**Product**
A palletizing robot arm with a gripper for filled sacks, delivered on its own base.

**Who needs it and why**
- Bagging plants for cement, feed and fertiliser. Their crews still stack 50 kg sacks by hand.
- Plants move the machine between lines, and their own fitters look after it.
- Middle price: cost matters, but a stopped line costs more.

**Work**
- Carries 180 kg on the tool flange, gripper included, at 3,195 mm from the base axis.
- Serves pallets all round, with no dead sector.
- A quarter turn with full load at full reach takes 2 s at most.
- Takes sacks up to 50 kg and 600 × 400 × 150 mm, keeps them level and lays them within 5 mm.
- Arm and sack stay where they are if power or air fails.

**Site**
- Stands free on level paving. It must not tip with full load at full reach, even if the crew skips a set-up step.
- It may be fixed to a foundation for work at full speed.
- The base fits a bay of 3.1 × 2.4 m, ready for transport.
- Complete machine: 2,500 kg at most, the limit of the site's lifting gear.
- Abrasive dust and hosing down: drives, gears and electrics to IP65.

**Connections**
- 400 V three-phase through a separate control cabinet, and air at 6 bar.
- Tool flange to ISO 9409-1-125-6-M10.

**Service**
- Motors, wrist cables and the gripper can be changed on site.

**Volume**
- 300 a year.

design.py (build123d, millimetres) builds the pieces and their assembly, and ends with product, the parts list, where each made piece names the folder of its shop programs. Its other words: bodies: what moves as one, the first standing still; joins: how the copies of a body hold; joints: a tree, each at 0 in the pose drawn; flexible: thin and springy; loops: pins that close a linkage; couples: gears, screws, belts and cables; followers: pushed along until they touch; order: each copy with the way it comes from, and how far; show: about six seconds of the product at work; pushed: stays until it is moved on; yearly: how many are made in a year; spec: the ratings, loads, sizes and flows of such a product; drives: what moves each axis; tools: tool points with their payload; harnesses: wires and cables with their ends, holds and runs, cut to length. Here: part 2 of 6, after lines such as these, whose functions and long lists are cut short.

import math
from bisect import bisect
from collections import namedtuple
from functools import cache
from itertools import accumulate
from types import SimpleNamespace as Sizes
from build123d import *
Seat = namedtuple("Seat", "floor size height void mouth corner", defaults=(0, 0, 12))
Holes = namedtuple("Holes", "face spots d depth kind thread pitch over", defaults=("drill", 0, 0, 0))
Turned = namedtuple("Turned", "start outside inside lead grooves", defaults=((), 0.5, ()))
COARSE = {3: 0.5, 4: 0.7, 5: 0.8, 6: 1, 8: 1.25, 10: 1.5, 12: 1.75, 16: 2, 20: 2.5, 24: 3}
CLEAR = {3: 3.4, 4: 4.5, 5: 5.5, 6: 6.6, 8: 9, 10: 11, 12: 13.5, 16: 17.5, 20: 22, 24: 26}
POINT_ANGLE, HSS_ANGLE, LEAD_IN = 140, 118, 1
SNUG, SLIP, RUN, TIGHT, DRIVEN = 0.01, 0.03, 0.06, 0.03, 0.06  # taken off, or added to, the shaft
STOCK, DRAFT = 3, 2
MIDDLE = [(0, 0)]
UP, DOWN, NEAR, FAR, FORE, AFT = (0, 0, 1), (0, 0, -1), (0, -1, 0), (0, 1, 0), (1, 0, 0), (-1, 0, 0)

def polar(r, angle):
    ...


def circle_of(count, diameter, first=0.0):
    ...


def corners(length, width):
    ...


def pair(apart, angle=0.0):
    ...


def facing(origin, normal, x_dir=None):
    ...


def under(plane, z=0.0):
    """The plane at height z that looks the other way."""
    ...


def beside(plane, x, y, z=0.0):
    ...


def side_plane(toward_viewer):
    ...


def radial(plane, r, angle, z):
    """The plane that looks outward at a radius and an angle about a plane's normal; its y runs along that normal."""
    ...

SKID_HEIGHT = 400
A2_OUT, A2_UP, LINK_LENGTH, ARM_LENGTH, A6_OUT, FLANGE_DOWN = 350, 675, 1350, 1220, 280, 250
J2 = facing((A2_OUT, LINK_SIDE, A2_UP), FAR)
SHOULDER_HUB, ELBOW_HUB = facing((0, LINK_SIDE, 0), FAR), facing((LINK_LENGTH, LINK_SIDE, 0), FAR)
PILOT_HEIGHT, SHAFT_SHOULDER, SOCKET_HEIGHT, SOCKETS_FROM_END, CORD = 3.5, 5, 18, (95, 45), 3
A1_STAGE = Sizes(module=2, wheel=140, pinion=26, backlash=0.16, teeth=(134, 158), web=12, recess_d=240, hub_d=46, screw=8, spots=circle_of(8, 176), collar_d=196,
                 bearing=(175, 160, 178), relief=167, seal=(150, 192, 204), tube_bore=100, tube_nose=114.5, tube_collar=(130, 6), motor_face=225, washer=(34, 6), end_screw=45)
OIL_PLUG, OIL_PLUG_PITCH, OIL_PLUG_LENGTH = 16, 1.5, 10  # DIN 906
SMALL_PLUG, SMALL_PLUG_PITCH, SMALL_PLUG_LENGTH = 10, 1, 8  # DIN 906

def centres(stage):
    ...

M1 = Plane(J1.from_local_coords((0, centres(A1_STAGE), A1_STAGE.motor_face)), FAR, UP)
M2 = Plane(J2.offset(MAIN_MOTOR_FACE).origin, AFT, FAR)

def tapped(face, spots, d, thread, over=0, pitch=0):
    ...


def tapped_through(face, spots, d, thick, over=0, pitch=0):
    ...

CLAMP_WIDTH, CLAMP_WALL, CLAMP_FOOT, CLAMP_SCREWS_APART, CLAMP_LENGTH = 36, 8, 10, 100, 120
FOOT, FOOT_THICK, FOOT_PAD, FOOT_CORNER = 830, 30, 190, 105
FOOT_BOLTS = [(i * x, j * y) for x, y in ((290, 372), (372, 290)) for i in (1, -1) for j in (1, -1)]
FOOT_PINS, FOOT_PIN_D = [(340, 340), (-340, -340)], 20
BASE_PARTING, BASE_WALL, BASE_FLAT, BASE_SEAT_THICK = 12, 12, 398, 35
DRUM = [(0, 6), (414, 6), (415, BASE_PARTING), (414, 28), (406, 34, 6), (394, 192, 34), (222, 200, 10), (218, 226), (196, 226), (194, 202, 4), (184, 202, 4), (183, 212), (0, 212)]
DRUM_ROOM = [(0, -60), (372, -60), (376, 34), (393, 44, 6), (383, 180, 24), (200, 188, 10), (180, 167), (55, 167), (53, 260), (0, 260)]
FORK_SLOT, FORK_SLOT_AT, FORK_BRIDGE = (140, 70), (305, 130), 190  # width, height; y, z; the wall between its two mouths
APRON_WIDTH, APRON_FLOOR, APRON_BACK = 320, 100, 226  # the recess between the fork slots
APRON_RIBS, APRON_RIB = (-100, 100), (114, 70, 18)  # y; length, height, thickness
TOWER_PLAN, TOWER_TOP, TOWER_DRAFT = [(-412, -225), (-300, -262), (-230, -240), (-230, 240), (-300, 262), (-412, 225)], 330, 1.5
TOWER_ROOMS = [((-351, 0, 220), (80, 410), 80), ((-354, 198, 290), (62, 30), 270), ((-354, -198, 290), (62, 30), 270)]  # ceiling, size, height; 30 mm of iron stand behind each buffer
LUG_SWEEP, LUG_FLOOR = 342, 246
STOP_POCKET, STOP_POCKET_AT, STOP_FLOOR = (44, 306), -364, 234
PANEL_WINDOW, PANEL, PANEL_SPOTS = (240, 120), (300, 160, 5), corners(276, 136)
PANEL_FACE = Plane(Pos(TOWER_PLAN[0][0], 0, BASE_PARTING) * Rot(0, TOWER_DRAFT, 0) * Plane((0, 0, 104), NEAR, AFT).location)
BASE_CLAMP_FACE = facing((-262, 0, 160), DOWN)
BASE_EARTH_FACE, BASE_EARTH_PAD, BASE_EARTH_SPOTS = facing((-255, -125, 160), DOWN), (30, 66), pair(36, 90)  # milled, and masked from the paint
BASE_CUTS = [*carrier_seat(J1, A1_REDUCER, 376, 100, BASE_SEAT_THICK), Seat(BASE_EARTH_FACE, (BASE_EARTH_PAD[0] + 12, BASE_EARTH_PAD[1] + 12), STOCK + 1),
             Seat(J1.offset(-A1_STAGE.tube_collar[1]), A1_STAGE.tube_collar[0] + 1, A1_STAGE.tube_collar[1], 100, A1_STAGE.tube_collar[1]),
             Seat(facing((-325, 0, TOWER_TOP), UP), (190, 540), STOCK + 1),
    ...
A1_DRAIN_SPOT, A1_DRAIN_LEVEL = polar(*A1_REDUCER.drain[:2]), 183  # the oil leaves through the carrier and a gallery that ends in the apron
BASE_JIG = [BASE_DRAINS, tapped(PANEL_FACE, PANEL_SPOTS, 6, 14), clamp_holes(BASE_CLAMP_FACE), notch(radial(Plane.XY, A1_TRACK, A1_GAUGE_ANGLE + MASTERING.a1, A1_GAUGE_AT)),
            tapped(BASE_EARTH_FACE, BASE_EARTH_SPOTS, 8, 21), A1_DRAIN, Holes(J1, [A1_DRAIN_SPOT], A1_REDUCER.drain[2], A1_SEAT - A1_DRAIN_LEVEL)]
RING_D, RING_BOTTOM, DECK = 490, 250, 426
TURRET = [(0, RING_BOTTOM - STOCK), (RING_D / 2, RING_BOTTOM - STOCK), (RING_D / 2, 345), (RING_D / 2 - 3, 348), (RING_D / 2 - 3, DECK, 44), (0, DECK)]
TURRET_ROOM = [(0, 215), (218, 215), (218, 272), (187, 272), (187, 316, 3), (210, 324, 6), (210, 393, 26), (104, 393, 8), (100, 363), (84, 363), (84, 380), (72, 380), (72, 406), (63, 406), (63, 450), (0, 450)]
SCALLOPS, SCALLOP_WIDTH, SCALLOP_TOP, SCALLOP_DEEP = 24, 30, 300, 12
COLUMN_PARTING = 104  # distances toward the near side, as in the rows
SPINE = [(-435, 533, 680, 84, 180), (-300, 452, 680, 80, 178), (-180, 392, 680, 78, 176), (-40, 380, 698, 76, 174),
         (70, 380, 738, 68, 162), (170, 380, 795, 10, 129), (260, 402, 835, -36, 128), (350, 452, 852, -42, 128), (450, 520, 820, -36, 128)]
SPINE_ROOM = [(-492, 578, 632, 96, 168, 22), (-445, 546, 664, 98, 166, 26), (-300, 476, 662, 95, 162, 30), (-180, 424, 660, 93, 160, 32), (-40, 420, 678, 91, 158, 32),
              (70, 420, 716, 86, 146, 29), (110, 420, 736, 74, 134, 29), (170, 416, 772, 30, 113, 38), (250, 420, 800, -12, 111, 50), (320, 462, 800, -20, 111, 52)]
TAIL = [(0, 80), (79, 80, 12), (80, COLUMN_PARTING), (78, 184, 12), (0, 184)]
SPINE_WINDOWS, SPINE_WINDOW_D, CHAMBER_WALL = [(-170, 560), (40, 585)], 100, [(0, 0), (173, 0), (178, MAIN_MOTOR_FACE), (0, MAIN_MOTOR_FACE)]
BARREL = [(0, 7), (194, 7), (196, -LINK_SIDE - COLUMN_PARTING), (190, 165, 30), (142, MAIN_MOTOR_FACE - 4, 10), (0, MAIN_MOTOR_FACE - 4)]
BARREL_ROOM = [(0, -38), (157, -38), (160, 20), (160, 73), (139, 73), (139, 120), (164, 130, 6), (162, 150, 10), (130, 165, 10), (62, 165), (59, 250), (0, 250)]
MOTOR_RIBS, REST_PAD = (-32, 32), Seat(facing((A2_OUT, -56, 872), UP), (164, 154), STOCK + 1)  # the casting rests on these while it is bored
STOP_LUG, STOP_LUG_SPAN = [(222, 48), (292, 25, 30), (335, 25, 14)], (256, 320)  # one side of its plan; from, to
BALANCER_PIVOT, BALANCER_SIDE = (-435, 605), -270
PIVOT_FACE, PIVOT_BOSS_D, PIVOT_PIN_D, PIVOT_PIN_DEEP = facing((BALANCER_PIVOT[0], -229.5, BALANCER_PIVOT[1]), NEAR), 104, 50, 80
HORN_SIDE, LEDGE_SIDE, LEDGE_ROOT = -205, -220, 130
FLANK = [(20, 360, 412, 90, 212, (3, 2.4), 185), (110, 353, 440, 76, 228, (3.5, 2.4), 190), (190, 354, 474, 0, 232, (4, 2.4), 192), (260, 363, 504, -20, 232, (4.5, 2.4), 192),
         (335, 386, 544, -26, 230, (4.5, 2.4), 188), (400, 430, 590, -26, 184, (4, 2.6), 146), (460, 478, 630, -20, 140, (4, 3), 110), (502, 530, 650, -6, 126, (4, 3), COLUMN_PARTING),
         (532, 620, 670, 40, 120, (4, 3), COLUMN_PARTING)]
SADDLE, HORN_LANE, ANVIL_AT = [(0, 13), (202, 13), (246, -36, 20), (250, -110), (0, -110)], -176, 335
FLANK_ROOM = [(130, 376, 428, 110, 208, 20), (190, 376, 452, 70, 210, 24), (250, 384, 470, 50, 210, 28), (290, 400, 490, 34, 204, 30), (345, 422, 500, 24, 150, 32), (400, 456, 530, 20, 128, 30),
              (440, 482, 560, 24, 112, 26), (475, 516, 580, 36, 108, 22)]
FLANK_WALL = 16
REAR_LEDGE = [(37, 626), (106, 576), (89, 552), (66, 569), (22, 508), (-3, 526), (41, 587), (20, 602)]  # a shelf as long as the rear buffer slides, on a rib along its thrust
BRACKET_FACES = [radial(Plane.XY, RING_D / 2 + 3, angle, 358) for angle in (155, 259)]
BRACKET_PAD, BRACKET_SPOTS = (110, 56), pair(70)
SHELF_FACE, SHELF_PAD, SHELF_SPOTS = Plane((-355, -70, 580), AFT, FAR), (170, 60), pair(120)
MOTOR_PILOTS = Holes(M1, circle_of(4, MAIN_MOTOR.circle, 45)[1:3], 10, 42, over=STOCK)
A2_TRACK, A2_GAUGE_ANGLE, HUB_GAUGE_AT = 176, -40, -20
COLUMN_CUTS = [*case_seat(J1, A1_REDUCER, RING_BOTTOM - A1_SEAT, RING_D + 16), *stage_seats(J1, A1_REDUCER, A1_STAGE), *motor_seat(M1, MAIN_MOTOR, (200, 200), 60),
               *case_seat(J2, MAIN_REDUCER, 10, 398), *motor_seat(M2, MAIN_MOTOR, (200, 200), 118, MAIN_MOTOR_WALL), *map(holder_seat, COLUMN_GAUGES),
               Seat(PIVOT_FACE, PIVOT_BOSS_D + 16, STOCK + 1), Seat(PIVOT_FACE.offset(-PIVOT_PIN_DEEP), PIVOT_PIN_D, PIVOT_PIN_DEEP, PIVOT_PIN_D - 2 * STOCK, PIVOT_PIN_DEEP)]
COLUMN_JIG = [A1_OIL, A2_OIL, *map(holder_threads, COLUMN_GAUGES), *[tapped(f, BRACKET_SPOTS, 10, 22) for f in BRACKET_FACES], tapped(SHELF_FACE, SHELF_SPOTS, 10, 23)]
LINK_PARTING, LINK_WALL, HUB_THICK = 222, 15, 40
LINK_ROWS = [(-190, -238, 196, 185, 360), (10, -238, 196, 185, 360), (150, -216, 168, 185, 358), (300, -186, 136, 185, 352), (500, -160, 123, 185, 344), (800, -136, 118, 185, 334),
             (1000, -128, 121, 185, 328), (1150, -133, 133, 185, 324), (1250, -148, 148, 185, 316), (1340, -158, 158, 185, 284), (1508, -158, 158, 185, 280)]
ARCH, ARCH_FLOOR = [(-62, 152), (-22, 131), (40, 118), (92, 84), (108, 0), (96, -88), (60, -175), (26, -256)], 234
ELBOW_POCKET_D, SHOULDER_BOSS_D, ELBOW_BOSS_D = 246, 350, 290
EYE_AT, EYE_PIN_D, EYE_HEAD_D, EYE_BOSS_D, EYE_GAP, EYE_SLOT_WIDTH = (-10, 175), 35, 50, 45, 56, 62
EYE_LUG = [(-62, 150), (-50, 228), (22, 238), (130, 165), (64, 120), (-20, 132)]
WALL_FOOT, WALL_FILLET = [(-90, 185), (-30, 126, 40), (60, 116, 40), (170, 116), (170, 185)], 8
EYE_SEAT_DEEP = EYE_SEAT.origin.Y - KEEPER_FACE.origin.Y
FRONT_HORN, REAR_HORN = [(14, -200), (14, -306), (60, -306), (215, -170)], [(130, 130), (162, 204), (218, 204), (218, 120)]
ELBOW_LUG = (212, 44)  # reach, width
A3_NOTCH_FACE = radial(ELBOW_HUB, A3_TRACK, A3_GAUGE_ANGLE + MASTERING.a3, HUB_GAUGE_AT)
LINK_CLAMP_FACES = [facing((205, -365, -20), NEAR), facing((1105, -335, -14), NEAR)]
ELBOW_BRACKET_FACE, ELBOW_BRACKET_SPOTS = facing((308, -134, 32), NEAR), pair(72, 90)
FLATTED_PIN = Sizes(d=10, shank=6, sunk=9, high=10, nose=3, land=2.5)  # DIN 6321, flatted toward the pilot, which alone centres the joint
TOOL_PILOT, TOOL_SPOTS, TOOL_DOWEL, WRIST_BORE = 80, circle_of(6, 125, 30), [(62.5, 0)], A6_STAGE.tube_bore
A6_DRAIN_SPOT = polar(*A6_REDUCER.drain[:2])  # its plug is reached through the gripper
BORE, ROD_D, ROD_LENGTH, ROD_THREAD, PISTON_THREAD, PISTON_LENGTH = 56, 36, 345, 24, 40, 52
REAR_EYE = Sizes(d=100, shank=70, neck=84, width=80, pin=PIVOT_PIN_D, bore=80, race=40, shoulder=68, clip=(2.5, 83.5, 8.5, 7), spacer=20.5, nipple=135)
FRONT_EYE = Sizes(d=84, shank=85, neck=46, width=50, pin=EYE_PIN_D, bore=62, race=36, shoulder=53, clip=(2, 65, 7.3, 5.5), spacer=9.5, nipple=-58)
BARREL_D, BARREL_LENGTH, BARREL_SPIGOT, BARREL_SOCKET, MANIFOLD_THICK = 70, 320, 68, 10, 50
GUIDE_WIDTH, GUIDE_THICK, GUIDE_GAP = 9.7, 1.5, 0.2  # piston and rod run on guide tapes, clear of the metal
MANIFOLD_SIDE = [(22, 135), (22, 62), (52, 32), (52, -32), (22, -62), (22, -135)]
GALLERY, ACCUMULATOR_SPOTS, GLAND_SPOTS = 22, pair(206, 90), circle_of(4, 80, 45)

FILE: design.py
GALLERY_ENDS = [facing((0, way * MANIFOLD_SIDE[0][1], GALLERY), (0, way, 0)) for way in (1, -1)]
GAUGE_FACE, FILLER_FACE = facing((-22, 80, GALLERY), AFT), facing((-52, -14, GALLERY), AFT)
GAUGE_THREAD, GAUGE_PITCH = 13.16, 1.337  # G1/4
MANIFOLD_CUTS = [Seat(Plane.XY.offset(-1), BORE, MANIFOLD_THICK + 1, 0, MANIFOLD_THICK + 1), tapped(Plane.XY.offset(MANIFOLD_THICK), GLAND_SPOTS, 10, 20),
                 Seat(under(Plane.XY, BARREL_SOCKET), BARREL_SPIGOT, BARREL_SOCKET, BORE, BARREL_SOCKET), Holes(under(Plane.XY), ACCUMULATOR_SPOTS, 18, GALLERY, "tap", 15, 1.5)]
MANIFOLD_JIG = [*[cut for end in GALLERY_ENDS for cut in (Holes(end, MIDDLE, 10, 110), tapped(end, MIDDLE, OIL_PLUG, 13, pitch=OIL_PLUG_PITCH))],
                Holes(GAUGE_FACE, MIDDLE, GAUGE_THREAD, 22, "tap", 14, GAUGE_PITCH), Holes(FILLER_FACE, MIDDLE, GAUGE_THREAD, 34, "tap", 14, GAUGE_PITCH)]
BALANCER_BARREL = Turned(0, [(BARREL_D, BARREL_LENGTH - BARREL_SOCKET - 1), (BARREL_SPIGOT - RUN, BARREL_LENGTH)], [(BORE, BARREL_LENGTH)], 1)
BREATHER = tapped_through(facing((0, -BARREL_D / 2, 16), NEAR), MIDDLE, SMALL_PLUG, 8, 1, SMALL_PLUG_PITCH)  # underneath
PISTON = Turned(0, [(BORE - 2 * GUIDE_GAP, PISTON_LENGTH)], [(ROD_THREAD, PISTON_THREAD), (ROD_D, PISTON_LENGTH)], 1,
                [(BORE - 10, 26, 34), (BORE - 2 * GUIDE_THICK, 8, 18), (ROD_D + 1.6 * CORD, 44, 48)])  # grooves: seal, guide tape, O-ring on the rod
PISTON_ROD = Turned(-36, [(ROD_THREAD, 0), (ROD_D - RUN, ROD_LENGTH), (ROD_THREAD, ROD_LENGTH + 30)], (), 1.5, [(21, -4, 0), (21, ROD_LENGTH, ROD_LENGTH + 4)])
ROD_PITCH = 2
ROD_EYE_THREAD = tapped(facing((FRONT_EYE.shank, 0, 0), FORE), MIDDLE, ROD_THREAD, 34, pitch=ROD_PITCH)
GLAND = Turned(-18, [(BORE - RUN, 0), (100, 18), (56, 40)], [(ROD_D + 2 * GUIDE_GAP, 40)], 1,
               [(BORE - 1.6 * CORD, -11, -7), (ROD_D + 10, 4, 12), (ROD_D + 8, 32, 37), *[(ROD_D + 2 * GUIDE_THICK, z, z + 10) for z in (-14, 17)]])  # grooves: O-ring, seal, wiper, guide tapes
GLAND_HOLES = Holes(Plane.XY.offset(GLAND.outside[1][1]), GLAND_SPOTS, CLEAR[10], GLAND.outside[1][1] + 1)
BOOT_AT, BOOT_CUFF, BOOT_PITCH, BOOT_CRESTS = 28, 11, 5, [42] * 7 + [38, 34]
BOOT_LENGTH = 2 * BOOT_CUFF + BOOT_PITCH * len(BOOT_CRESTS) + 1
REAR_PIN = Turned(-PIVOT_PIN_DEEP, [(PIVOT_PIN_D + DRIVEN, 0), (PIVOT_PIN_D - SNUG, REAR_EYE.width + 0.8)], (), 1)  # 110 MPa of bending at full reach
REAR_PIN_THREADS, REAR_CAP = tapped(Plane.XY.offset(REAR_PIN.outside[-1][1]), pair(26, 90), 8, 17), (72, 6)
REAR_CAP_AT = REAR_EYE.race + 2 * REAR_EYE.spacer
EYE_PIN_SHOULDER = EYE_GAP - FRONT_EYE.spacer - EYE_SEAT_DEEP
EYE_PIN = Turned(-144, [(EYE_PIN_D - 2 * SNUG, EYE_PIN_SHOULDER), (EYE_BOSS_D, EYE_GAP - EYE_SEAT_DEEP), (EYE_HEAD_D - 2 * SNUG, 0)], (), 1)
EYE_PIN_THREAD = tapped(Plane.XY, MIDDLE, 10, 18)

# ---------------------------------------------------------------- connectors, brackets and converter box
PANEL_SOCKETS = Sizes(motor=(-48, -20), data=(50, -25), tool=(45, 30), air=(-5, 30), earth=(95, -30))
MOTOR_CUT_OUT, MOTOR_CONNECTOR_SPOTS = (112, 36), corners(130, 32)  # heavy-duty housing, size 24
# An angle is drawn on the face that it is screwed to: the leg hangs drop below the screws, and the deck lies rise above them; heading turns its clamp from the arm's length toward the far side.
HOSE_BRACKET = Sizes(thick=6, radius=8, drop=26, rise=40, deck=[(65, 250), (-65, 250)], screws=BRACKET_SPOTS, screw=10, clamp=182)
HOSE_BRACKET.holes = [((x, z + HOSE_BRACKET.clamp), CLEAR[8]) for turn in (90, 135) for x, z in pair(CLAMP_SCREWS_APART, turn)]
WRIST_BRACKET = Sizes(thick=5, radius=6, drop=22, rise=42, deck=[(38, 64), (-38, 64)], screws=pair(44), screw=8, holes=[((0, 46), CLEAR[8])], heading=35)
ELBOW_BRACKET = Sizes(thick=6, radius=8, drop=60, rise=62, deck=[(27, 156), (-56, 156), (-56, 28), (-27, 28)], screws=ELBOW_BRACKET_SPOTS, screw=10, clamp=(-14, 90), heading=22)
ELBOW_BRACKET.holes = [((x + ELBOW_BRACKET.clamp[0], z + ELBOW_BRACKET.clamp[1]), CLEAR[8]) for x, z in pair(CLAMP_SCREWS_APART, 90 - ELBOW_BRACKET.heading)]
SHELF = Sizes(thick=5, radius=6, drop=28, rise=42, deck=[(110, 175), (-110, 350), (-215, 350), (-215, 245), (-110, 140)], screws=SHELF_SPOTS, screw=10, box=100)
BOX, BOX_WALL, BOX_WALL_STOCK, BOX_FLOOR, BOX_DRAFT, LID_THICK, GASKET_THICK = (210, 130, 48), 8, 2, 12, 1.5, 5, 3
BOX_MOUTH = (BOX[0] - 2 * BOX_WALL, BOX[1] - 2 * BOX_WALL)
BOX_SPOTS = corners(*BOX_MOUTH)
SHELF.holes = [((-165, 300), 63.5), *[((x, z + SHELF.box), CLEAR[6]) for x, z in BOX_SPOTS]]
LID_SPOTS, GASKET_SQUEEZED = corners(BOX[0] - 14, BOX[1] - 14), 2
BOARD, BOARD_AT, BOARD_SPOTS, SPACER_HEIGHT = (186, 68, 1.6), -18, [(-87, 28), (87, 28), (-82, -26), (82, -26), (0, 12)], 8
BOARD_PLUGS, BOARD_CORNER, BOX_GLAND_HEIGHT = [28 * (k - 2.5) for k in range(6)], 6, BOX_FLOOR + 14
BOX_GLAND_FACE = Plane((0, BOX[1] / 2, BOX_GLAND_HEIGHT), FORE, FAR)
BOX_EARTH_FACE = beside(BOX_GLAND_FACE, 93, 0)  # its thread and the glands' are masked from the coat
BOX_CUTS = [tapped(Plane.XY.offset(BOX[2]), LID_SPOTS, 4, 11), tapped(under(Plane.XY), BOX_SPOTS, 6, 13)]
BOX_JIG = [tapped_through(BOX_GLAND_FACE, [(x, 0) for x in BOARD_PLUGS], 16, BOX_WALL, pitch=1.5), tapped(beside(Plane.XY, 0, BOARD_AT, BOX_FLOOR), BOARD_SPOTS, 3, 7),
           tapped(BOX_EARTH_FACE, MIDDLE, 4, 8)]


def on_deck(face, angle, x, z):
    return Plane(face.from_local_coords((x, angle.rise, z)), face.x_dir, face.y_dir)


# ---------------------------------------------------------------- sack gripper; x runs across the jaws
ADAPTER_THICK, TOP_PLATE, END_PLATE_THICK, END_PLATE_DROP, END_NOTCH = 10, (430, 360, 20), 15, 210, (124, 80)
CEILING, TOP_LIP = -ADAPTER_THICK - TOP_PLATE[2], 3
# Air and signals cross A6 in a rotary union that stands in the hollow wrist, so that no line is twisted; heights are above the tool flange's face
UNION = Sizes(d=56, flange=(78, 6), spots=circle_of(4, 68, 45), bottom=-42, joint=70, spindle=20, collar=(30, 90), flats=158, top=200, across=48, port_face=13, port_high=184, ports=dict(air=-11, bus=11))
STAY_THICK = 3
# The adapter stays on the robot; the whole gripper hangs from its rim on six screws that go in from above, as A6 turns each to the front
ADAPTER_D, ADAPTER_SPIGOT, MOUNT_SPOTS, GRIPPER_DOWEL, DRAIN_ACCESS = 290, 90, circle_of(6, 270), [(100, 0)], 14
ADAPTER = Turned(-ADAPTER_THICK - 4, [(ADAPTER_SPIGOT - RUN, -ADAPTER_THICK), (ADAPTER_D, 0), (TOOL_PILOT - SLIP, 6)], [(UNION.d, 6)])
ADAPTER_CUTS = [Holes(Plane.XY, TOOL_SPOTS, CLEAR[10], ADAPTER_THICK + 1), Holes(Plane.XY, TOOL_DOWEL, FLATTED_PIN.shank, ADAPTER_THICK + 3, "ream"),
                Holes(Plane.XY, GRIPPER_DOWEL, FLATTED_PIN.d, ADAPTER_THICK + 3, "ream"),
                Holes(Plane.XY, MOUNT_SPOTS, CLEAR[8], ADAPTER_THICK + 1), Holes(Plane.XY, [A6_DRAIN_SPOT], DRAIN_ACCESS, ADAPTER_THICK + 1), tapped(under(Plane.XY, ADAPTER.start), UNION.spots, 4, 12)]
JAW_AXIS, JAW_SHAFT_D, JAW_LENGTH, JAW_PLATE = (180, -135), 30, 544, 15
JAW_BEARING, JAW_BEARING_SHOULDER, JAW_RACE, SHIM = (30, 55, 13), 49, 43, (42, 2)  # 6006 and its DIN 988 ring
LEG_HOLES, LEG_HOLE_D = [(109, -197), (-109, -197)], 16
END_SCREWS, END_PLATE_AT = (-190, -90, 90, 190), (TOP_PLATE[1] - END_PLATE_THICK) / 2
END_PLATE_FACE = side_plane(END_PLATE_THICK / 2)
END_PLATE_CUTS = [cut for way in (1, -1) for face in [beside(END_PLATE_FACE, way * JAW_AXIS[0], JAW_AXIS[1])] for cut in
                  (Seat(face.offset(-END_PLATE_THICK - 0.5), JAW_BEARING_SHOULDER, END_PLATE_THICK + 0.5), Seat(face.offset(-JAW_BEARING[2]), JAW_BEARING[1], JAW_BEARING[2], JAW_BEARING_SHOULDER, JAW_BEARING[2]))]
END_PLATE_CUTS += [Holes(END_PLATE_FACE, LEG_HOLES, LEG_HOLE_D, END_PLATE_THICK + 0.5, "flat")]
END_PLATE_JIG = [tapped(Plane.XY.offset(CEILING), [(x, 0) for x in END_SCREWS], 8, 22)]
JAW_ARM_AT = TOP_PLATE[1] / 2 + 2 + JAW_PLATE / 2
FINGER_BAR, FINGER_BAR_AT, FINGER_BAR_LENGTH = (40, 25), (225, -230), 490  # width, height; x, top
JAW_ARM = [(148, -103, 30), (222, -103, 40), (256, -185, 30), (FINGER_BAR_AT[0] + 18, FINGER_BAR_AT[1]), (FINGER_BAR_AT[0] - 18, FINGER_BAR_AT[1]), (212, -186, 12), (148, -160, 24)]
JAW_GUARD, GUARD_THICK = [(138, -224, 10), (258, -224, 6), (262, -330, 60), (258, -384, 20), (138, -384, 10)], 5
FINGERS, FINGER_PITCH, FINGER_D, FINGER_BEND, FINGER_THREAD = 7, 77, 12, 24, 54
FINGER_PATH = [(FINGER_BAR_AT[0], -216), (FINGER_BAR_AT[0], -288), (256, -366), (25, -390)]
FINGER_SPOTS = [FINGER_PITCH * (k - (FINGERS - 1) / 2) for k in range(FINGERS)]
FINGER_HOLES = Holes(Plane.XY.offset(FINGER_BAR[1] / 2), [(y, 0) for y in FINGER_SPOTS], FINGER_D + 0.5, FINGER_BAR[1] + 1)
TAB, TAB_TRAVEL, TAB_SPOTS, GUARD_TABS_AT = (74, 25, 6), 35, [(10, 0), (28, 0)], 222
GUARD_TAB_REACH = JAW_LENGTH / 2 - GUARD_TABS_AT
TAB_FACES = [facing((way * GUARD_TABS_AT, -FINGER_BAR[0] / 2, 0), NEAR, (-way, 0, 0)) for way in (-1, 1)]  # on the bar's outer face, clear of the sack
TAB_THREADS = [tapped(face, TAB_SPOTS, 8, 15) for face in TAB_FACES]
LEVER_LENGTH, LEVER_SHUT, JAW_STROKE, CYLINDER_AT, CYLINDER_OUT, CYLINDER_TILT, CYLINDER_EYE = 80, 80, 80, -114, 324, 10, 25
CYLINDER = Sizes(bore=80, rod=20, square=95, rear=36, cap=18, body=134, collar=(30, 4), eye_d=42)  # ISO 21287
PIVOT_SCREW = Sizes(d=16, thread=12, length=18, head=(24, 11), key=8)  # ISO 7379
LEVER_AT = CYLINDER_AT + (CYLINDER_EYE + JAW_PLATE) / 2
LEVER_HUB, LEVER_END, LEVER_KEY, KEY_SIDE, SET_SCREW = (56, 50), 18, Sizes(wide=8, high=7, sunk=4), LEVER_SHUT + 180, (6, 10)  # DIN 6885 B, ISO 4026
LEVER_FACE, KEYWAY_REACH = LEVER_AT + JAW_PLATE / 2, JAW_SHAFT_D / 2 + LEVER_KEY.high - LEVER_KEY.sunk + 0.3
LEVER_CUTS = [Seat(beside(Plane.XY, -(LEVER_HUB[0] + LEVER_LENGTH + 10) / 2, 0, JAW_PLATE), (LEVER_LENGTH + 10, LEVER_HUB[0] + 24), LEVER_HUB[1] - JAW_PLATE),
              Seat(Plane.XY.offset(-1), JAW_SHAFT_D, LEVER_HUB[1] + 1, 0, LEVER_HUB[1] + 1)]
SET_SCREW_FACE = facing((LEVER_HUB[0] / 2, 0, LEVER_HUB[1] / 2), FORE)
LEVER_JIG = [tapped_through(Plane.XY.offset(JAW_PLATE), [(-LEVER_LENGTH, 0)], PIVOT_SCREW.thread, JAW_PLATE), tapped_through(SET_SCREW_FACE, MIDDLE, *SET_SCREW)]
KEYSEAT = Seat(facing((JAW_SHAFT_D / 2 - LEVER_KEY.sunk, 0, -LEVER_FACE - 1), FORE, UP), (2 * LEVER_HUB[1] + LEVER_KEY.wide + 2, LEVER_KEY.wide), LEVER_KEY.sunk, corner=3.9)  # the key is laid in beside the hub, and pushed under it
LEVER_TIP = tuple(a + b for a, b in zip(JAW_AXIS, polar(LEVER_LENGTH, LEVER_SHUT)))
ANCHOR_AT, ANCHOR_WIDTH, ANCHOR_SPOTS = tuple(a - b for a, b in zip(LEVER_TIP, polar(CYLINDER_OUT, CYLINDER_TILT))), 44, pair(26)
ANCHOR_REACH = math.dist(ANCHOR_AT, JAW_AXIS)
SHUT_ANGLE, OPEN_ANGLE = (math.degrees(math.acos((ANCHOR_REACH ** 2 + LEVER_LENGTH ** 2 - out ** 2) / (2 * ANCHOR_REACH * LEVER_LENGTH))) for out in (CYLINDER_OUT, CYLINDER_OUT - JAW_STROKE))
CYLINDER_PORTS, CYLINDER_SWITCHES = (CYLINDER.rear + CYLINDER.cap / 2, CYLINDER.rear + CYLINDER.body - CYLINDER.cap / 2), dict(shut=(136, 0), opened=(70, -20))
JAW_SHAFT = Turned(-JAW_ARM_AT - 11, [(JAW_SHAFT_D - 0.04, JAW_ARM_AT + 11)], (), 1)
SPRING_PIN_D = 8  # nominal diameter: that of the drilled hole
SPRING_PIN_L = 50  # length
SPRING_PIN_WALL = 1.5  # wall thickness
SPRING_PIN_CHAMFER = 1.8  # length of the tapered ends
SPRING_PIN_SLOT = 1  # slot width, fitted
JAW_SHAFT_HOLES = Holes(radial(Plane.XY, JAW_SHAFT_D / 2, -KEY_SIDE, 0), [(0, z) for z in (-JAW_ARM_AT, JAW_ARM_AT)], SPRING_PIN_D, JAW_SHAFT_D + 3, over=1)
PRESS_AT, PRESS_BODY, PRESS_STROKE, PRESS_PLATE, PRESS_EARS, PRESS_SPOTS = -65, (48, 112, 160), 80, (220, 310, 5), pair(136, 90), pair(44, 90)
PRESS_FOOT = CEILING - PRESS_BODY[2] - 14
VALVES_AT, VALVES, VALVE_SPOTS, EYE_SENSOR_AT = 120, (50, 126, 56), pair(110, 90), (156, 0)
PRESS_PORTS = [facing((PRESS_BODY[0] / 2 + 12, y, -140), FORE) for y in (-22, 22)]
# Without 24 V, or without its bus, each valve springs to its centre and vents both lines: the cylinders' check valves shut, and the jaws stay where they are.
VALVE_PORTS = dict(close1=(-13, -38), open1=(-13, -55), close2=(-13, 55), open2=(-13, 38), down=(-13, -21), lift=(-13, 21), air=(13, -17), bus=(13, 5),
                   opened1=(13, -35), opened2=(13, 23), shut1=(13, -51), shut2=(13, 39), sack=(13, 55))
TOP_FACE, UNDER_TOP = Plane.XY.offset(-ADAPTER_THICK), under(Plane.XY, CEILING)
TOP_SCREWS = [(x, way * END_PLATE_AT) for way in (-1, 1) for x in END_SCREWS] + [(way * (ANCHOR_AT[0] + x), way * LEVER_AT) for way in (1, -1) for x, _ in ANCHOR_SPOTS]
TOP_SMALL_SCREWS = [(VALVES_AT, y) for _, y in VALVE_SPOTS] + [EYE_SENSOR_AT]
TOP_PLATE_CUTS = [Seat(Plane.XY.offset(CEILING - 0.5), ADAPTER_SPIGOT, TOP_PLATE[2] + 0.5, 0, TOP_PLATE[2] + 0.5), Holes(TOP_FACE, GRIPPER_DOWEL, FLATTED_PIN.shank, FLATTED_PIN.sunk + 2, "ream"),
                  *[Holes(TOP_FACE, spots, d, TOP_PLATE[2] + 0.5, "flat") for spots, d in (([A6_DRAIN_SPOT], DRAIN_ACCESS), (TOP_SCREWS, CLEAR[8]), (TOP_SMALL_SCREWS, CLEAR[6]))],
                  Holes(TOP_FACE, TOP_SCREWS, 15, 9, "flat"), Holes(TOP_FACE, TOP_SMALL_SCREWS, 11, 9, "flat"),
                  Holes(TOP_FACE, TOOL_SPOTS, 18, 11, "flat"), tapped(TOP_FACE, MOUNT_SPOTS, 8, 13), tapped(beside(UNDER_TOP, PRESS_AT, 0), PRESS_EARS, 6, 13)]

# ---------------------------------------------------------------- skid; x runs along the girders
# Two girders run between a cross beam in front and a rear beam of the same length. On these it stands free on the paving, and carries the whole payload at full reach with the outriggers folded.
# Standing free, it is run on gentle ramps; for work at the drives' full ramps it is anchored to a foundation through its bottom flanges.
Bar = namedtuple("Bar", "length width height wall start end", defaults=(0, 0, 0))  # along x from 0; start and end: the slant of its cuts
GIRDER_FROM, GIRDER_AT, PAD = -950, 330, (150, 150, 20)
GIRDER_HEIGHT = SKID_HEIGHT - PAD[2]
GIRDER_FLANGE, WEB_THICK, WEB_SLOT, WEB_SLOTS_AT = Bar(2340, 160, 20), 15, (130, 50), [(-100, 170), (450, 170)]
CROSS_BEAM, TIE, TIES_AT = Bar(2000, GIRDER_HEIGHT, 100, 15), Bar(2 * GIRDER_AT - WEB_THICK, 300, 100, 12), (-380, 260)  # the ties lie under the base
CROSS_BEAM_AT = GIRDER_FROM + GIRDER_FLANGE.length
# The rear beam has the girders' section.
REAR_FLANGE, REAR_WEB = GIRDER_FLANGE._replace(length=CROSS_BEAM.length), Bar(CROSS_BEAM.length, WEB_THICK, GIRDER_HEIGHT - 2 * GIRDER_FLANGE.height)
REAR_BEAM_AT = GIRDER_FROM - REAR_FLANGE.width / 2
WEB_COPE = 15  # each girder's web tapers in between the rear beam's flanges, clear of their seams
FLOOR_ANCHOR = Sizes(d=20, from_end=250, inboard=45)  # holes for the foundation's bonded anchors, on the inner side of each web
FLOOR_HOLES = Holes(Plane.XY.offset(GIRDER_FLANGE.height / 2), [(x, -FLOOR_ANCHOR.inboard) for x in (FLOOR_ANCHOR.from_end, GIRDER_FLANGE.length - FLOOR_ANCHOR.from_end)],
                    CLEAR[FLOOR_ANCHOR.d], GIRDER_FLANGE.height + 1)
GIRDER_HOLES = tapped_through(Plane.XY.offset(GIRDER_FLANGE.height / 2), [(x - GIRDER_FROM, y - GIRDER_AT) for x, y in FOOT_BOLTS if y > 0], 24, GIRDER_FLANGE.height)
PAD_BOLTS, PAD_PIN = ([(x - GIRDER_AT, y - GIRDER_AT) for x, y in spots if x > 0 < y] for spots in (FOOT_BOLTS, FOOT_PINS))
LOCATING_PIN = Sizes(d=FOOT_PIN_D, shank=12, sunk=18, high=15, nose=9, land=5)  # DIN 6321
PAD_HOLES = [tapped_through(Plane.XY.offset(PAD[2] / 2), PAD_BOLTS, 24, PAD[2]), Holes(Plane.XY.offset(PAD[2] / 2), PAD_PIN, LOCATING_PIN.shank, PAD[2] + 3, "ream")]
HINGE_AT, HINGE_PIN_D, HINGE_BORE, HINGE_LUG, FOLDED = (1545, 958), 24, 24.5, (175, 76, 15), 6
OUTRIGGER_FLOOR, TUBE, TUBE_WALL, OUTRIGGER_REACH = CROSS_BEAM.wall + HINGE_LUG[2], 70, 4, 915
RAKE, BRACE_RISE, KNEE_HEIGHT, BRACE_FOOT, BRACE_TUBE = 17, 21, 335, 131, 40
KNUCKLE, JACK_BLOCK = Bar(80, TUBE, 60), Bar(150, TUBE, TUBE)
POST = Bar(GIRDER_HEIGHT - OUTRIGGER_FLOOR - 1, TUBE, TUBE, TUBE_WALL)
POST_FACE = KNUCKLE.length + TUBE / 2
KNEE, BOTTOM_CHORD = Bar(125, TUBE, TUBE, TUBE_WALL, 0, RAKE / 2), Bar(OUTRIGGER_REACH - TUBE / 2 - POST_FACE, TUBE, TUBE, TUBE_WALL)
TOP_CHORD = Bar((BOTTOM_CHORD.length - KNEE.length) / math.cos(math.radians(RAKE)), TUBE, TUBE, TUBE_WALL, -RAKE / 2, -RAKE)  # it ends on the jack block
BRACE = Bar((polar(KNEE.length, RAKE)[1] + polar(KNEE_HEIGHT - BRACE_FOOT, RAKE)[0] - TUBE / 2) / math.sin(math.radians(RAKE + BRACE_RISE)), BRACE_TUBE, BRACE_TUBE, TUBE_WALL, BRACE_RISE, RAKE + BRACE_RISE - 90)
KNUCKLE_HOLE = Holes(Plane.XY.offset(KNUCKLE.height / 2), [(TUBE / 2, 0)], HINGE_BORE, KNUCKLE.height + 1)
LOCK_SCREW = (12, 30)  # one in each knuckle bears on the fixed hinge pin, and locks the outrigger folded or swung out
LOCK_THREAD = tapped_through(facing((0, 0, 0), AFT), MIDDLE, LOCK_SCREW[0], math.ceil((TUBE - HINGE_BORE) / 2))
JACK_HOLES = [tapped(facing((0, 0, 0), AFT), MIDDLE, 24, 56), Holes(facing((JACK_BLOCK.length, 0, 0), FORE), MIDDLE, 25, 102)]
PIN_HEAD, PIN_HEAD_AT = (44, 15), GIRDER_HEIGHT + HINGE_LUG[2]
HINGE_PIN = Turned(0, [(HINGE_PIN_D - RUN, PIN_HEAD_AT + PIN_HEAD[1] + 4 - CROSS_BEAM.wall)], (), 1)

# ================================================================ sculpted bodies
def cross_section(x, y0, y1, z0, z1, n, mid, slope, side):
    """The outline across X at x: y0 to y1 wide at height mid, z0 to z1 high. n: 2 an ellipse, 3 full, 6 nearly square; (above, below) if they differ. Both halves lean in from mid by slope, the draft."""
    y, half, edges = (y0 + y1) / 2, (y1 - y0) / 2, []
    for high, power in zip((z1 - mid, z0 - mid), n if isinstance(n, tuple) else (n, n)):
        if abs(high) < 1e-6:
            edges.append(Edge.make_line((x, y1, mid), (x, y0, mid)))
            continue
        lean = min(slope * abs(high), 0.6 * half)
        turns = [k * math.pi / 400 for k in range(401)]
        rise = [abs(math.sin(t)) ** (2 / power) if 0 < k < 400 else 0 for k, t in enumerate(turns)]
        fine = [(x, y + (half - lean * r) * math.copysign(abs(math.cos(t)) ** (2 / power), math.cos(t)), mid + high * r) for t, r in zip(turns, rise)]
        run = [0, *accumulate(map(math.dist, fine, fine[1:]))]
        spots = [(bisect(run, s := run[-1] * k / 12) - 1, s) for k in range(1, 12)]
        points = [fine[0], *(tuple(a + (b - a) * (s - run[i]) / (run[i + 1] - run[i]) for a, b in zip(fine[i], fine[i + 1])) for i, s in spots), fine[-1]]
        ways = [Vector(0, -lean, way * high).normalized() * (run[-1] / 12) for way in (1, -1)]
        edges.append(Edge.make_spline(points, ways, parameters=list(range(13)), scale=False))
    return Wire([edges[side < 0], Edge.make_line((x, y0, mid), (x, y1, mid))] if side else edges)


def rounded(s, depth, how):
    """Rows that close the end s over depth: a "dome", a barrel about "y" or "z" (which narrows at its tip, for draft), or "flat" with an edge of that radius."""
    x, y0, y1, z0, z1, n, mid = s
    y, out = (y0 + y1) / 2, []
    for f in (0.12, 0.2, 0.3, 0.4, 0.5, 0.6, 0.7, 0.8, 0.87, 0.93, 0.97, 0.99, 1):
        fy, fz = {"dome": (f, f), "y": (1, f), "z": (f, 1 - (1 - f) ** 4 * 1.3), "flat": (1, 1)}[how]
        edge = abs(depth) * (1 - f) * (how == "flat")
        out.append((x + depth * (1 - math.sqrt(1 - f * f)), y + (y0 - y) * fy + edge, y + (y1 - y) * fy - edge, mid + (z0 - mid) * fz + edge, mid + (z1 - mid) * fz - edge, n, mid))
    return out


def even(rows):
    """Rows at even steps, on curves that pass through the given ones and never overshoot them: a loft through uneven sections bulges."""
    flat = [(*r[:5], *(r[5] if isinstance(r[5], tuple) else (r[5], r[5])), r[6]) for r in rows]
    steps = [math.hypot(b[0] - a[0], max(abs(v - u) for u, v in zip(a[1:5], b[1:5]))) for a, b in zip(flat, flat[1:])]
    rates = [[(v - u) / h for u, v in zip(a, b)] for a, b, h in zip(flat, flat[1:], steps)]
    slopes = [rates[0], *([2 * p * q / (p + q) if p * q > 0 else 0 for p, q in zip(a, b)] for a, b in zip(rates, rates[1:])), rates[-1]]
    out, count = [], min(max(round(sum(steps) / 15), 20), 40)
    for i in range(count):
        s, k = i * sum(steps) / (count - 1), 0
        while k < len(steps) - 1 and s > steps[k]:
            s, k = s - steps[k], k + 1
        t, h = s / steps[k], steps[k]
        r = [(1 + 2 * t) * (1 - t) ** 2 * a + t * (1 - t) ** 2 * h * p + t * t * (3 - 2 * t) * b + t * t * (t - 1) * h * q for a, b, p, q in zip(flat[k], flat[k + 1], slopes[k], slopes[k + 1])]
        out.append((*r[:5], (r[5], r[6]), r[7]))
    return out


def laid(rows, wall, start, end, past):
    rows = [(*r[:5], r[5] if len(r) > 5 else 2.5, r[6] if len(r) > 6 else (r[3] + r[4]) / 2) for r in rows]
    if wall:
        slope = lambda k, i: (rows[min(k + 1, len(rows) - 1)][i] - rows[max(k - 1, 0)][i]) / (rows[min(k + 1, len(rows) - 1)][0] - rows[max(k - 1, 0)][0])
        rows = [(r[0], *(r[i] + wall * math.hypot(1, slope(k, i)) * (1 if i % 2 else -1) for i in range(1, 5)), *r[5:]) for k, r in enumerate(rows)]
    for way, how in ((1, start), (-1, end)):
        first, rest = (rows[0], rows[1:]) if way > 0 else (rows[-1], rows[-2::-1])
        first = (first[0] + way * (wall if how else -past * bool(wall)), *first[1:])
        rows = ((rounded(first, way * max(how[0] - wall, 1), how[1]) if how else [first]) + rest)[::way]
    return even(rows)


def body(rows, wall=0.0, start=None, end=None, side=0, past=1.0, draft=1.5, at=Plane.XY):
    """A smooth solid along X through rows (x, y0, y1, z0, z1, n, mid); n and mid may be left off; mid = z0 (a flat bottom) is for solid bodies with square or dome ends only.
    start, end: (depth, "dome", "y", "z" or "flat") closes that end inside the first or last x, round or with an edge radius, and the next row lies further in than depth; None cuts it square and leaves it open.
    With wall: the room inside, which runs past an open end. side: 1 or -1 gives only what lies above or below mid; a room then reaches 1 past it, so that a half shell is the one less the other. at: where X, Y and Z lie."""
    rows = [(*r[:6], r[6] - side * bool(wall)) for r in laid(rows, wall, start, end, past)]
    near = [(rows[max(k - 1, 0)], rows[min(k + 1, len(rows) - 1)]) for k in range(len(rows))]
    steep = [min(math.hypot(1, max(abs(b[1] - a[1]), abs(b[2] - a[2])) / (b[0] - a[0])), 4) for a, b in near]
    return Solid.make_loft([at * cross_section(*r, math.tan(math.radians(draft)) * s, side) for r, s in zip(rows, steep)])


# ================================================================ features
def outline(points, radius=0.0, plane=Plane.XY):
    """A closed sketch through points; each corner takes its own third number, or else radius, as its round."""
    flat = [p[:2] for p in points]
    anticlockwise = sum(a[0] * b[1] - b[0] * a[1] for a, b in zip(flat, flat[1:] + flat[:1])) > 0
    with BuildSketch(plane) as sketch:
        Polygon(*(flat if anticlockwise else flat[::-1]), align=None)
        for x, y, *own in points:
            if r := (own[0] if own else radius):
                fillet(sketch.vertices().sort_by_distance((x, y, 0))[0], r)
    return sketch.sketch


def patch(plane, size, corner=12.0):
    """A round or an oblong sketch."""
    with BuildSketch(plane) as sketch:
        RectangleRounded(*size, corner) if isinstance(size, tuple) else Circle(size / 2)
    return sketch.sketch


def prism(sketch, height, taper=0.0):
    with BuildPart() as part:
        extrude(sketch, height, taper=taper)
    return part.part


def drafted(sketch, up, down, draft=DRAFT):
    """A boss that narrows both ways from the parting on which its sketch lies."""
    with BuildPart() as part:
        extrude(sketch, up, taper=draft)
        if down:
            plane = Plane(sketch.faces()[0])
            mirror(prism(sketch, down, draft), plane)
    return part.part


def pad(face, size, deep, corner=12.0, draft=DRAFT):
    """A pad that ends on a face and spreads toward its root."""
    grow = 2 * deep * math.tan(math.radians(draft))
    root = tuple(s + grow for s in size) if isinstance(size, tuple) else size + grow
    return prism(patch(face.offset(-deep), root, corner + grow / 2), deep, draft)


def spun(points, plane=Plane.XY):
    """The solid that an outline of (radius, height) sweeps about a plane's normal."""
    with BuildPart() as part:
        revolve(plane.location * outline(points, plane=Plane.XZ), Axis(plane.origin, plane.z_dir))
    return part.part


def ring(outside, inside, z0, z1, plane=Plane.XY):
    return spun([(inside / 2, z0), (outside / 2, z0), (outside / 2, z1), (inside / 2, z1)], plane)


def pitch_of(holes):
    return holes.pitch or COARSE[holes.d]


def drill_size(holes):
    return {"tap": lambda: round((holes.d - pitch_of(holes)) * 10 + 0.01) / 10, "ream": lambda: holes.d - 0.3, "bore": lambda: holes.d - 0.5}.get(holes.kind, lambda: holes.d)()


def drill_point(holes):
    """Notches and long galleries are cut with HSS drills."""
    angle = HSS_ANGLE if holes.kind == "notch" or holes.depth > 10 * holes.d else POINT_ANGLE
    return 0 if holes.kind in ("flat", "bore") else drill_size(holes) / 2 / math.tan(math.radians(angle / 2))


def cutters(cut):
    """The solids that a Seat or a set of Holes takes away."""
    if isinstance(cut, Seat):
        solids = [prism(patch(cut.floor, cut.size, cut.corner), cut.height)]
        if cut.mouth:
            wide = tuple(s + 2 * LEAD_IN for s in cut.size) if isinstance(cut.size, tuple) else cut.size + 2 * LEAD_IN
            solids.append(prism(patch(under(cut.floor, cut.mouth), wide, cut.corner + LEAD_IN), 2 * LEAD_IN, 45))
        return solids
    core, full = drill_size(cut) / 2, {"tap": cut.thread, "ream": cut.depth - 0.5, "bore": cut.depth - 0.5}.get(cut.kind)
    side = [(cut.d / 2, -full), (core, -full)] if full else []
    points = [(0, cut.over), (cut.d / 2, cut.over), *side, (core, -cut.depth), (0, -cut.depth - drill_point(cut))]
    hole = spun(points)
    return [beside(cut.face, x, y).location * hole for x, y in cut.spots]


def machine(*cuts):
    """Takes seats and holes out of the part that is being built."""
    if solids := [solid for cut in cuts for solid in cutters(cut)]:
        add(solids, clean=False, mode=Mode.SUBTRACT)


def blend(part, radius):
    """Rounds the edges that the last feature has made."""
    fillet(part.edges(Select.NEW), radius)


def steps_line(start, steps, lead, way):
    """The (radius, z) points of a stepped surface with its corners chamfered; way is 1 outside and -1 in a bore."""
    points, z0 = [], start
    for k, (d, z1) in enumerate(steps):
        r = d / 2
        drop = [way * (r - steps[i][0] / 2) if 0 <= i < len(steps) else 2 * lead for i in (k - 1, k + 1)]
        first, last = (lead if v > 1.5 * lead and d else 0 for v in drop)
        points += [(r - way * first, z0), (r, z0 + first)][not first:] + [(r, z1 - last), (r - way * last, z1)][not last:]
        z0 = z1
    return points


def turned(t):
    end = t.outside[-1][1]
    inside = steps_line(t.start, [s for s in t.inside], min(t.lead, 1), -1) if t.inside else [(0, t.start), (0, end)]
    with BuildPart() as part:
        revolve(outline(steps_line(t.start, t.outside, t.lead, 1) + inside[::-1], plane=Plane.XZ), Axis.Z)
        for root, z0, z1 in t.grooves:
            skin, bore = (next((d for d, to in steps if to >= z1), 0) for steps in (t.outside, t.inside))
            add(ring(root, 0, z0, z1) if root - bore <= skin - root else ring(skin + 2, root, z0, z1), mode=Mode.SUBTRACT)
    return part.part


def bore_of(t):
    return spun([(0, t.start), *steps_line(t.start, t.inside, t.lead, -1), (0, t.inside[-1][1])])


def hollow(rows):
    """A core through oblong sections (x, low, high, far, near, corner)."""
    with BuildPart() as room:
        for x, low, high, far, near, corner in rows:
            add(patch(facing((x, -(far + near) / 2, (low + high) / 2), FORE), (near - far, high - low), corner))
        loft(ruled=True)
    return room.part


def full_rows(rows, fullness, parting):
    return [(*row, fullness, parting) for row in rows]


# ================================================================ the five castings
def fork_slots():
    y, z = FORK_SLOT_AT
    with BuildPart() as slot:
        extrude(patch(facing((0, y, z), FORE), FORK_SLOT, 24), FOOT / 2, both=True)
        for end in (1, -1):
            extrude(patch(facing((end * (FORK_BRIDGE + 200) / 2, y, z), FAR), (200, FORK_SLOT[1] - 4), 24), FOOT / 2 - y)
    return [slot.part, Rot(0, 0, 180) * slot.part]


def apron(grow=0.0):
    """The recess in the front of the base."""
    with BuildPart() as recess:
        extrude(patch(facing((APRON_BACK + 150, 0, APRON_FLOOR + 140), DOWN), (300 + 2 * grow, APRON_WIDTH + 2 * grow + 16), 40 + grow), 140 + grow, taper=4)
        fillet(recess.edges().group_by(Axis.Z)[0], 12 + grow)
    return recess.part


def apron_rib(y):
    length, high, thick = APRON_RIB
    with BuildPart() as rib:
        extrude(patch(facing((APRON_BACK + length / 2, y, APRON_FLOOR - 2), UP), (length + 12, thick), 4), high + 2, taper=DRAFT)
        split(bisect_by=facing((APRON_BACK + length, y, APRON_FLOOR), (high, 0, length), FAR), keep=Keep.BOTTOM)
    return rib.part


def base_flats(inset=0.0):
    lean = 200 * math.tan(math.radians(DRAFT))
    return [prism(outline([(side * y, z) for y, z in ((BASE_FLAT - inset, FOOT_THICK + 6 - 2 * inset), (BASE_FLAT - inset - lean, 236), (450, 236), (450, FOOT_THICK + 6 - 2 * inset))], plane=Plane.YZ.offset(-250)), 500)
            for side in (1, -1)]


@cache
def base_frame_skin():
    edge, pad_from = FOOT / 2, FOOT / 2 - FOOT_PAD
    with BuildPart() as skin:
        add(spun(DRUM, Plane.XY.rotated((0, 0, 180))))
        add([*base_flats(), apron()], mode=Mode.SUBTRACT)
        add([apron_rib(y) for y in APRON_RIBS])
        foot = [(edge, 175, 60), (edge, edge - FOOT_CORNER, 40), (edge - FOOT_CORNER, edge, 40), (175, edge, 60), (90, 385, 0), (385, 90, 0)]
        sole = [(edge - 6, pad_from + 15), (edge - 6, edge - FOOT_CORNER - 3), (edge - FOOT_CORNER - 3, edge - 6), (pad_from + 15, edge - 6), (pad_from + 15, 330), (330, pad_from + 15)]
        for turn in range(0, 360, 90):
            add(drafted(outline(foot, plane=Plane.XY.rotated((0, 0, turn)).offset(BASE_PARTING)), FOOT_THICK - BASE_PARTING, BASE_PARTING - 5))
            add(drafted(outline(sole, 20, Plane.XY.rotated((0, 0, turn)).offset(BASE_PARTING)), 2, BASE_PARTING + STOCK))
        with BuildPart() as tower:
            add(drafted(outline(TOWER_PLAN, 30, Plane.XY.offset(BASE_PARTING)), TOWER_TOP + STOCK - BASE_PARTING, BASE_PARTING - 7, TOWER_DRAFT))
            add(spun([(0, 190), (280, 190), (296, LUG_FLOOR, 8), (LUG_SWEEP, LUG_FLOOR, 4), (LUG_SWEEP + 3, 350), (0, 350)]), mode=Mode.SUBTRACT)
            for side in (1, -1):
                extrude(outline([(side * 275, 150), (side * 205, 350), (side * 300, 350)], plane=Plane.YZ.offset(-450)), 260, mode=Mode.SUBTRACT)
            add(pad(facing((STOP_POCKET_AT + 20, 0, LUG_FLOOR + 8 + STOCK), DOWN), (80, 270), 90), mode=Mode.SUBTRACT)
    return skin.part


@cache
def base_frame_room():
    with BuildPart() as room:
        add([spun(DRUM_ROOM), *[pad(facing(spot, UP), size, height, 14, 1.2) for spot, size, height in TOWER_ROOMS]])
        add([*base_flats(BASE_WALL), apron(BASE_WALL)], mode=Mode.SUBTRACT)
        for side in (1, -1):  # the walls of the fork slots
            add(prism(patch(facing((-FOOT / 2, side * (FORK_SLOT_AT[0] + 40), FORK_SLOT_AT[1] + 20), FORE), (FORK_SLOT[0] + 80 + 2 * BASE_WALL, FORK_SLOT[1] + 40 + 2 * BASE_WALL), 34), FOOT), mode=Mode.SUBTRACT)
        add(prism(patch(PANEL_FACE.offset(-90), PANEL_WINDOW, 20), 120))
        gallery_rib = pad(facing((APRON_BACK - 32, A1_DRAIN_SPOT[1], A1_DRAIN_LEVEL - 19), DOWN), (60, 38), 32)
        add([pad(BASE_CLAMP_FACE, (CLAMP_WIDTH, CLAMP_LENGTH + 6), 32), pad(BASE_EARTH_FACE.offset(STOCK), BASE_EARTH_PAD, 35), gallery_rib], mode=Mode.SUBTRACT)
    return room.part


def make_base_frame():
    with BuildPart() as base:
        add(base_frame_skin())
        add([base_frame_room(), *fork_slots()], mode=Mode.SUBTRACT)
        machine(*BASE_CUTS, *BASE_JIG)
    return base.part


def saddle(grow=0.0):
    return spun([(r + grow * bool(r), z + grow, *corner) for r, z, *corner in SADDLE], Plane(J2.origin, UP, FAR))


def column_flank():
    lane = [(ANVIL_AT, -260), (ANVIL_AT, HORN_LANE, 6), (ANVIL_AT + 200, HORN_LANE + 40), (ANVIL_AT + 200, -260)]
    with BuildPart() as flank:
        add(body(FLANK, at=Plane.XZ))
        add([saddle(), prism(outline(lane), A2_UP)], mode=Mode.SUBTRACT)
        blend(flank, 5)
    return flank.part


@cache
def rotating_column_skin():
    lug_from, lug_to = STOP_LUG_SPAN
    with BuildPart() as skin:
        add(spun(TURRET, Plane.XY.rotated((0, 0, 90))))
        scallop = prism(patch(radial(Plane.XY, RING_D / 2 - SCALLOP_DEEP, 0, SCALLOP_TOP - 45), (SCALLOP_WIDTH, 90), SCALLOP_WIDTH / 2 - 1), 2 * SCALLOP_DEEP)
        add([Rot(0, 0, 360 * k / SCALLOPS) * scallop for k in range(1, SCALLOPS)], mode=Mode.SUBTRACT)
        extrude(outline(STOP_LUG + [(x, -y, *r) for x, y, *r in STOP_LUG[::-1]], plane=Plane.XY.offset(lug_from)), lug_to - lug_from)
        blend(skin, 4)
        add(body(full_rows(SPINE, 4.5, COLUMN_PARTING), at=Plane.XZ))
        blend(skin, 8)
        add([spun(BARREL, J2), spun(TAIL, facing((BALANCER_PIVOT[0], 0, BALANCER_PIVOT[1]), NEAR, AFT))])
        add(pad(M2.offset(STOCK), (188, 188), 24))
        extrude(patch(M1.offset(STOCK), (188, 188)), -50)
        add([prism(patch(facing((x, RING_D / 2 - 16, 325), FAR), (14, 138), 5), centres(A1_STAGE) + 110 - RING_D / 2) for x in MOTOR_RIBS])
        add(drafted(patch(beside(side_plane(COLUMN_PARTING), A2_OUT, REST_PAD.floor.origin.Z + STOCK - 15), (150, 30), 3), 22, 118, 1.1))
        add(pad(PIVOT_FACE.offset(STOCK), PIVOT_BOSS_D, 75, draft=6))
        add(column_flank())
        add(prism(outline(REAR_LEDGE, 8, side_plane(LEDGE_ROOT)), -LEDGE_SIDE - LEDGE_ROOT, DRAFT))
        blend(skin, 8)
        gauge_pad = beside(J2, *polar(A2_TRACK + 9, A2_GAUGE_ANGLE), BARREL[2][1]).rotated((0, A2_GAUGE_ANGLE, 0))
        add(drafted(patch(gauge_pad, (30, 40), 6), 24, BARREL[2][1] - BARREL[1][1]))
        add([pad(SHELF_FACE, SHELF_PAD, 26), *[pad(face, BRACKET_PAD, 24) for face in BRACKET_FACES]])
        blend(skin, 3)
    return skin.part


@cache
def rotating_column_rooms():
    """The A1 gear chamber, the A2 gear chamber and the hollow of the spine."""
    with BuildPart() as turret:
        add(spun(TURRET_ROOM))
        add(ring(68, 0, A1_STAGE.teeth[0] - 8 - A1_STAGE.motor_face, 20, M1))
    with BuildPart() as flank:
        add(hollow(FLANK_ROOM))
        add([saddle(FLANK_WALL), ring(RING_D - 2 * FLANK_WALL, 0, RING_BOTTOM, DECK - FLANK_WALL)], mode=Mode.SUBTRACT)
    with BuildPart() as spine:
        add([hollow(SPINE_ROOM), flank.part])
        add([spun(CHAMBER_WALL, J2), pad(under(PIVOT_FACE, -PIVOT_PIN_DEEP - 10), PIVOT_PIN_D + 32, 40)], mode=Mode.SUBTRACT)
        add([ring(PIVOT_PIN_D - 2 * STOCK, 0, -PIVOT_PIN_DEEP - 20, 0, PIVOT_FACE), ring(30, 0, -1, 30, PIVOT_FACE)])
        add([pad(facing((x, -30, z), FAR), SPINE_WINDOW_D, 90) for x, z in SPINE_WINDOWS])
    return [turret.part, spun(BARREL_ROOM, J2), spine.part]


def make_rotating_column():
    with BuildPart() as column:
        add(rotating_column_skin())
        add(rotating_column_rooms(), mode=Mode.SUBTRACT)
        machine(MOTOR_PILOTS, REST_PAD)
        machine(*COLUMN_CUTS, *COLUMN_JIG)
    return column.part


def arch_cut():
    """What the link arm's outer layer leaves open over the shoulder hub."""
    with BuildPart() as cut:
        for out, back in ((ARCH_FLOOR, 0), (ARCH_FLOOR + 140, 4)):
            with BuildSketch(side_plane(out)):
                with BuildLine():
                    arch = [(x + back, z) for x, z in ARCH]
                    Spline(*arch)
                    Polyline(arch[-1], (-260, -280), (-260, 260), (arch[0][0] - 10, 260), arch[0])
                make_face()
        loft(ruled=True)
        fillet(cut.faces().sort_by(Axis.Y)[-1].edges().filter_by(GeomType.BSPLINE), WALL_FILLET)
    return cut.part


@cache
def link_arm_skin():
    parting = side_plane(LINK_PARTING)
    with BuildPart() as skin:
        add(body(full_rows(LINK_ROWS, (4.5, 5), LINK_PARTING), start=(190, "z"), end=(158, "z"), at=Plane.XZ))
        add(arch_cut(), mode=Mode.SUBTRACT)
        blend(skin, 6)
        with BuildPart() as lug:
            add(drafted(outline(EYE_LUG, 36, parting), 143, 32))
            fillet(lug.edges().group_by(Axis.Y)[0], 10)
        add([drafted(outline(horn, 12, parting), 10, 39) for horn in (FRONT_HORN, REAR_HORN)])
        for hub, d in ((SHOULDER_HUB, SHOULDER_BOSS_D), (ELBOW_HUB, ELBOW_BOSS_D)):
            add(spun([(0, -3), (50, -3), (53, 7), (d / 2, 7), (d / 2 + 4, -76), (0, -76)], hub))
            blend(skin, 3)
        add(drafted(patch(beside(parting, LINK_LENGTH + ELBOW_LUG[0] - 40, 0), (80, ELBOW_LUG[1]), 14), 10, 80))
        add(pad(Plane(A3_NOTCH_FACE.from_local_coords((0, 12, -15.5)), A3_NOTCH_FACE.x_dir, FAR), (30, 30), 46, 6))
        add([pad(face, (CLAMP_WIDTH + 8, CLAMP_LENGTH + 8), 26, draft=15) for face in LINK_CLAMP_FACES])
        blend(skin, 8)
    return skin.part
